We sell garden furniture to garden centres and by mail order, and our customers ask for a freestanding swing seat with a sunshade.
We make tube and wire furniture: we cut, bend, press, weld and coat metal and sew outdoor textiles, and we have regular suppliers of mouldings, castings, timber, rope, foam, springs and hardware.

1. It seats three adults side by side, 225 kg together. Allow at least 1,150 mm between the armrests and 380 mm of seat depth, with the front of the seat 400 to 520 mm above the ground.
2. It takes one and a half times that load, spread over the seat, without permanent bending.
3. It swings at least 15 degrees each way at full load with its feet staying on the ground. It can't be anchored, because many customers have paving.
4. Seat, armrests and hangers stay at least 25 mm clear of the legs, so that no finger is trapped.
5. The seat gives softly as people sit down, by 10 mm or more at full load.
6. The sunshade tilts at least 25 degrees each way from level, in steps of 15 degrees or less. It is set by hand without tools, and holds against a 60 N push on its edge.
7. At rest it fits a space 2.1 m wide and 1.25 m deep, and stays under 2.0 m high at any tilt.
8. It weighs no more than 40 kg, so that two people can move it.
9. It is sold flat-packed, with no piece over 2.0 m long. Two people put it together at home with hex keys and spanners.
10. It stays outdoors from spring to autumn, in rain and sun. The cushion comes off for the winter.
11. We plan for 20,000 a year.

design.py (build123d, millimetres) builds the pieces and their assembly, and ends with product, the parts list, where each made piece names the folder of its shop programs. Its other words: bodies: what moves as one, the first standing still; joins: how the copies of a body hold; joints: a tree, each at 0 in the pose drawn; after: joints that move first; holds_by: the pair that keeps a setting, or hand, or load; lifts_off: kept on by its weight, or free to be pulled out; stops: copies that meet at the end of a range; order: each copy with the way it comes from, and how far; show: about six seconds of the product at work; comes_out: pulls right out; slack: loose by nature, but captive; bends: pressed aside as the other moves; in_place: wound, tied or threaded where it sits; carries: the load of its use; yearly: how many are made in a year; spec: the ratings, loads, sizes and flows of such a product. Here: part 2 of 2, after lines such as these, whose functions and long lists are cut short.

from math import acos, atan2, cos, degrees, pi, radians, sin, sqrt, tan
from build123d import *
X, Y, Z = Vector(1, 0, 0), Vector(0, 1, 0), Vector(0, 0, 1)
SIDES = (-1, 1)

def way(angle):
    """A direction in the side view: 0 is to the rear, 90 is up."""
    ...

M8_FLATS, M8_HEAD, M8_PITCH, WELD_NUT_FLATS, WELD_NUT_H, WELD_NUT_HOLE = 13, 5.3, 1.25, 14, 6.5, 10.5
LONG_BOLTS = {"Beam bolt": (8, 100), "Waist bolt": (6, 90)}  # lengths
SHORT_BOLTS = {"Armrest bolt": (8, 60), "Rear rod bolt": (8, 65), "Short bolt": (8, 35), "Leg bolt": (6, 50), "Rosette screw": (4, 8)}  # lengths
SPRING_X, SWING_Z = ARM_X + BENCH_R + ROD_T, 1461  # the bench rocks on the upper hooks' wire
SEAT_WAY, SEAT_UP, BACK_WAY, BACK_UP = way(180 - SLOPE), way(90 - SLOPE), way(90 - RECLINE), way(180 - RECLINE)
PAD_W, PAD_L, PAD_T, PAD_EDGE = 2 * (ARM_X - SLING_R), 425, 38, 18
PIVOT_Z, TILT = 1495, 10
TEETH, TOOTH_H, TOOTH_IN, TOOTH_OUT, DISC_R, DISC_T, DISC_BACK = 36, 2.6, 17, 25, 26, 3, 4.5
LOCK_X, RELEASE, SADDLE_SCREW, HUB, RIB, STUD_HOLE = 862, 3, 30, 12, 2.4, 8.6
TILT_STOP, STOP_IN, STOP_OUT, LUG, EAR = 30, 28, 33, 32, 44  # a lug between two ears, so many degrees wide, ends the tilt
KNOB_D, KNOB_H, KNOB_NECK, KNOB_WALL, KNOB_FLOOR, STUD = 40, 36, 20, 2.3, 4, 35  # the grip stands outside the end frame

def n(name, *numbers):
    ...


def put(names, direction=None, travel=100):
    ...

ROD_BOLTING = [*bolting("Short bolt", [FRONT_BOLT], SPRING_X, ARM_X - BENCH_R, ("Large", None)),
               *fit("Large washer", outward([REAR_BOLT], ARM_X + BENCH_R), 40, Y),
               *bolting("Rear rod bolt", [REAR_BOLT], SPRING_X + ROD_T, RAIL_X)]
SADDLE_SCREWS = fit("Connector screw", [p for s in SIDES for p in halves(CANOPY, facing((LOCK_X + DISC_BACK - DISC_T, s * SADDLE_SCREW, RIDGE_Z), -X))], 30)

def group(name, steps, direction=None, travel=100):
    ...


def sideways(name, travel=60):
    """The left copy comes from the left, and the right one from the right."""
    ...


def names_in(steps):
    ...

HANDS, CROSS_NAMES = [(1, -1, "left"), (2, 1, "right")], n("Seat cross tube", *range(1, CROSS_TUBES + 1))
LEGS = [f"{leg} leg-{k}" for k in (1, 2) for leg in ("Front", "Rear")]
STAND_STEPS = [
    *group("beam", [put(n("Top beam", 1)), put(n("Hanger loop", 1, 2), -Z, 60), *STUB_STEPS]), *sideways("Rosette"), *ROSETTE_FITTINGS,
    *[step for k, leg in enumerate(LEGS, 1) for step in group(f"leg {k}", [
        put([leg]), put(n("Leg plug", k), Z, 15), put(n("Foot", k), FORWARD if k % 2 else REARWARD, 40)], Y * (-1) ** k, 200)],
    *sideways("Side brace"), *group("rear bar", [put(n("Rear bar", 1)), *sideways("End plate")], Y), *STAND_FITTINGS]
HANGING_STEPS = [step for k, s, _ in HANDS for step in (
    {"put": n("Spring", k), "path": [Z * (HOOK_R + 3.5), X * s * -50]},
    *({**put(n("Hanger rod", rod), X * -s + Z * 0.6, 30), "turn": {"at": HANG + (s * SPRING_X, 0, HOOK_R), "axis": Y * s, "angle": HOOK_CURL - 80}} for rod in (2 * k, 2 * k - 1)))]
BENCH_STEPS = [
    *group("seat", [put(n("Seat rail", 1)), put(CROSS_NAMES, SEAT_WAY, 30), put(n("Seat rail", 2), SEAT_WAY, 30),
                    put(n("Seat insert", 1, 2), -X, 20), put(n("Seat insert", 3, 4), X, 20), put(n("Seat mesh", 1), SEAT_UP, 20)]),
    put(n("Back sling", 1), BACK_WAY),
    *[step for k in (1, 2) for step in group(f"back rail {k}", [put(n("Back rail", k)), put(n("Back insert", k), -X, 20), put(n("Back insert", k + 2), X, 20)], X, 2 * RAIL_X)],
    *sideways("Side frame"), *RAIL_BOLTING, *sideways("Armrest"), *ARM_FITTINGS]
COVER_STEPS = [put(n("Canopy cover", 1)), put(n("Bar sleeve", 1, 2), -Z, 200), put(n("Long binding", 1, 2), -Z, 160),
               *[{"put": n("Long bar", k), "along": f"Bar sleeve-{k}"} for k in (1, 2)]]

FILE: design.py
FRAME_STEPS = {k: [put(n("End frame", k)), put(n("Connector", k), X * -s, 30), *SADDLE_SCREWS[k - 1::2]] for k, s, _ in HANDS}
# Side valances and pockets are sewn to the roof beforehand; limp, they are let down and pulled over the corners last
FLAP_STEPS = [*sideways("Side valance"), put(n("Side binding", 1, 2), way(-90 - TILT), 200), put(n("Corner pocket", 1, 2, 3, 4), -Z, 100)]

# The cover is laid over the beam, and each end frame slides onto its bars and into mesh
CANOPY_STEPS = [*group("cover", COVER_STEPS, Z, 400), *[step for k, s, hand in HANDS for step in group(f"{hand} frame", FRAME_STEPS[k], X * s, 300)], *FLAP_STEPS]
CUSHION_STEPS = [
    *[step for k, up in ((1, SEAT_UP), (2, BACK_UP)) for step in group(f"pad {k}", [
        put(n("Pad cover", k)), put(n("Pad lining", k), -up), put(n("Pad end", 2 * k - 1), -X), put(n("Foam pad", k), X, PAD_W), put(n("Pad end", 2 * k), X)], BACK_WAY)],
    put(n("Skirt", 1), -Z), put(n("Skirt binding", 1), -Z, 150), put(n("Warning label", 1), -Y, 60)]
LOOSE, PARTED = {f"{hand} knob": 360 * RELEASE / M8_PITCH for *_, hand in HANDS}, {f"{hand} teeth": RELEASE for *_, hand in HANDS}


def made(names, material, finish):
    return {name: {"folder": name.lower().replace(" ", "_"), "material": material, "finish": finish} for name in names}


def bought(names, **more):
    return {name: {"bought": what, **more} for name, what in names.items()}


GREY, GREEN, BLACK = "#3c3c41 paint", "#17502f fabric", "black plastic"
product = {
    "name": "Garden swing seat",
    "yearly": 20000,
    "pieces": {
        **made(["Top beam", "Hanger loop", "Front leg", "Rear leg", "Side brace", "End plate", "Armrest", "Side frame",
                "Seat rail", "Back rail", "Seat cross tube", "End frame", "Long bar"], "structural steel S355", GREY),
        **made(["Pivot stub", "Rear bar", "Hanger rod"], "mild steel S235", GREY),
        **made(["Spring"], "spring steel", "zinc steel"),
        **made(["Foot", "Knob"], "PP", BLACK),
        **made(["Rosette", "Connector"], "PA6-GF30", BLACK),
        **made(["Foam pad"], "foam", "white foam"),
        **made(["Pad cover", "Pad end", "Pad lining", "Skirt", "Back sling", "Canopy cover", "Side valance", "Bar sleeve", "Corner pocket"], "fabric", GREEN),
        **bought(dict.fromkeys(["Skirt binding", "Long binding", "Side binding"], "polyester bias binding 16 mm, by the metre"), material="fabric", finish="white fabric"),
        **bought(dict.fromkeys(["Tie", "Top tie"], "polyester tape 7 mm, by the metre"), material="fabric", finish="white fabric"),
        **bought({"Warning label": "printed polyester label 120 x 50: Do not swing wildly, the stand can tip over"}, material="fabric", finish="white fabric"),
        **bought({"Leg plug": "ribbed plug for 40 round tube", "Bench plug": "ribbed plug for 25 round tube"}, material="LDPE", finish=BLACK),
        **bought({"Seat insert": "weld-in tube insert M8 for 28 x 2.5 tube", "Back insert": "weld-in tube insert M8 for 28 x 1 tube"}, material="mild steel S235", finish=GREY,
                 threads=[{"male": False, "d": 8, "pitch": M8_PITCH, "from": [0, 0, 0], "to": [0, 0, 10]}]),
        **bought({"Stub nut": "hexagon weld nut DIN 929 M8"}, material="mild steel S235", finish=GREY,
                 threads=[{"male": False, "d": 8, "pitch": M8_PITCH, "from": [0, 0, -0.9], "to": [0, 0, WELD_NUT_H]}]),
        **bought({"Seat mesh": "welded steel wire mesh 200 x 50 x 4, cut to 1160 x 270"}, material="structural steel S355", finish=GREY),
        **bought({name: f"ISO7380 M{d}x{length} class 10.9 with nylon locking patch" for name, (d, length) in SHORT_BOLTS.items()}, finish="zinc steel"),
        **{name: {"bought": f"button-head furniture bolt M{d} x {length}, class 8.8, with nylon locking patch", "material": "bolt steel 23MnB4", "finish": "zinc steel",
                  "threads": [{"male": True, "d": d, "pitch": {6: 1, 8: M8_PITCH}[d], "from": [0, 0, 30 - length], "to": [0, 0, -length]}]} for name, (d, length) in LONG_BOLTS.items()},
        **bought({"Large washer": "ISO7089 M8", "Small washer": "ISO7089 M6", "Spring washer": "DIN137 M6", "Knob stud": f"ISO4017 M8x{STUD}",
                  "Connector screw": "TAPPING 4.2x25"}, finish="zinc steel"),
        **bought({"Large nut": "DIN1587 M8", "Small nut": "DIN1587 M6"}, finish="black zinc steel"),
    },
    "bodies": {
        "stand": n("Top beam", 1),
        "bench": names_in(HANGING_STEPS + BENCH_STEPS + ROD_BOLTING + CUSHION_STEPS) + n("Tie", 1, 2, 3, 4) + n("Top tie", 1, 2),
        "canopy": names_in(COVER_STEPS + FLAP_STEPS),
        **{f"{hand} frame": names_in(FRAME_STEPS[k]) for k, _, hand in HANDS},
        **{f"{hand} knob": n("Knob", k) + n("Knob stud", k) for k, _, hand in HANDS},
    },

    "joins": [
        # MIG welds; resistance welds at the mesh and the stub nuts
        *[[f"{a}-{k}", f"{b}-1", "weld"] for k in (1, 2) for a, b in [("Hanger loop", "Top beam"), ("Pivot stub", "Top beam"), ("End plate", "Rear bar")]],
        *[[a, b, "weld"] for a in CROSS_NAMES for b in n("Seat rail", 1, 2) + n("Seat mesh", 1)],
        *[[f"{a} insert-{k + 1}", f"{a} rail-{k % 2 + 1}", "weld"] for k in range(4) for a in ("Seat", "Back")],
        *[[f"{a}-{k}", leg, how] for k, leg in enumerate(LEGS, 1) for a, how in (("Foot", "snap"), ("Leg plug", "press"))],
        *[[f"Bench plug-{k + 1}", f"{('Armrest', 'Side frame')[k // 4]}-{k // 2 % 2 + 1}", "press"] for k in range(8)],
        *[[f"Hanger rod-{k + 1}", f"Spring-{k // 2 + 1}", "linked"] for k in range(4)],
        *[[f"{a}-{k}", f"{b}-{k}", how] for k in (1, 2) for a, b, how in [
            ("Stub nut", "Pivot stub", "weld"), ("Knob", "Knob stud", "overmould"), ("Pad cover", "Pad lining", "sew"), ("Side binding", "Side valance", "sew")]],
        *[[f"{a}-{k}", "Canopy cover-1", "sew"] for k in (1, 2) for a in ("Long binding", "Side valance", "Bar sleeve")],
        *[[f"Corner pocket-{k + 1}", b, "sew"] for k in range(4) for b in ("Canopy cover-1", f"Side valance-{k // 2 + 1}")],
        *[[f"Pad end-{k + 1}", f"Pad {cloth}-{k // 2 + 1}", "sew"] for k in range(4) for cloth in ("cover", "lining")],
        *[[f"Tie-{k}", b, how] for k in (1, 2) for b, how in ((f"Pad end-{k}", "sew"), (f"Armrest-{k}", "tie"))],
        *[[a, b, how] for k in (1, 2) for a in (f"Tie-{k + 2}", f"Top tie-{k}") for b, how in (("Pad lining-2", "sew"), (f"Side frame-{k}", "tie"))],
        ["Pad cover-1", "Pad cover-2", "sew"], ["Skirt-1", "Pad lining-1", "sew"], ["Skirt binding-1", "Skirt-1", "sew"], ["Warning label-1", "Skirt-1", "sew"],
    ],

    "joints": [
        # Nothing stops the swing, and the bench's weight keeps the hooks in the loops; at full load the feet stay down to 22 degrees either way.
        {"name": "swing", "type": "hinge", "on": "stand", "moves": "bench", "at": Z * SWING_Z, "axis": X, "slack": True, "lifts_off": True, "holds_by": "hand"},
        *[{"name": f"{hand} knob", "type": "screw", "on": "stand", "moves": f"{hand} knob", "at": (s * LOCK_X, 0, PIVOT_Z), "axis": X * s,
           "pitch": M8_PITCH, "range": [0, 360 * (STUD - KNOB_FLOOR - HUB - DISC_BACK) / M8_PITCH], "comes_out": True} for _, s, hand in HANDS],
        # With its knob loose, an end frame slides outward on the long bars, and the teeth ride apart
        *[{"name": f"{hand} teeth", "type": "slide", "on": "canopy", "moves": f"{hand} frame", "at": (s * LOCK_X, 0, PIVOT_Z), "axis": X * s,
           "range": [0, RELEASE], "after": LOOSE} for _, s, hand in HANDS],
        {"name": "tilt", "type": "hinge", "on": "stand", "moves": "canopy", "at": Z * PIVOT_Z, "axis": X, "range": [TILT - TILT_STOP, TILT + TILT_STOP],
         "after": LOOSE | PARTED, "holds_by": ["Rosette-2", "Connector-2"]},
    ],
    "bends": [[f"Side valance-{k}", f"End frame-{k}"] for k in (1, 2)],
    "stops": [
        *[{"joint": f"{hand} teeth", "at": at, "between": [f"Connector-{k}", f"{other}-{k}"]} for k, _, hand in HANDS for at, other in ((0, "Rosette"), (RELEASE, "Knob"))],
        *[{"joint": "tilt", "at": TILT + s * TILT_STOP, "between": ["Connector-2", "Rosette-2"]} for s in SIDES],
    ],
    "order": [
        *STAND_STEPS, *HANGING_STEPS, {"group": "bench", "steps": BENCH_STEPS}, {"put": ["@bench"], "path": [Z * -120, Y * -1000]}, *ROD_BOLTING,
        *CANOPY_STEPS,
        *[step for k, s, hand in HANDS for step in group(f"{hand} knob", [put(n("Knob stud", k)), put(n("Knob", k), X * s, 30)], X * s, 60)],
        *group("cushion", CUSHION_STEPS, way(110), 400), *[{"put": [name], "in_place": "tied"} for name in n("Tie", 1, 2, 3, 4) + n("Top tie", 1, 2)],
    ],
    "show": [
        {"move": {"swing": -20}, "seconds": 0.6}, {"move": {"swing": 20}, "seconds": 1}, {"move": {"swing": -14}, "seconds": 1}, {"move": {"swing": 0}, "seconds": 0.6},
        {"move": LOOSE, "seconds": 0.6}, {"move": PARTED, "seconds": 0.2}, {"move": {"tilt": 30}, "seconds": 1.2},
        {"move": dict.fromkeys(PARTED, 0), "seconds": 0.2}, {"move": dict.fromkeys(LOOSE, 0), "seconds": 0.6},
    ],
    "carries": [{"on": CROSS_NAMES, "newtons": 2230}],  # three sitters, through cushion and mesh
    "spec": {"size": [1800, 1100, None], "loads": [{"on": "Long bar-1", "newtons": 60, "way": -Z}]},  # the height changes with the tilt
}
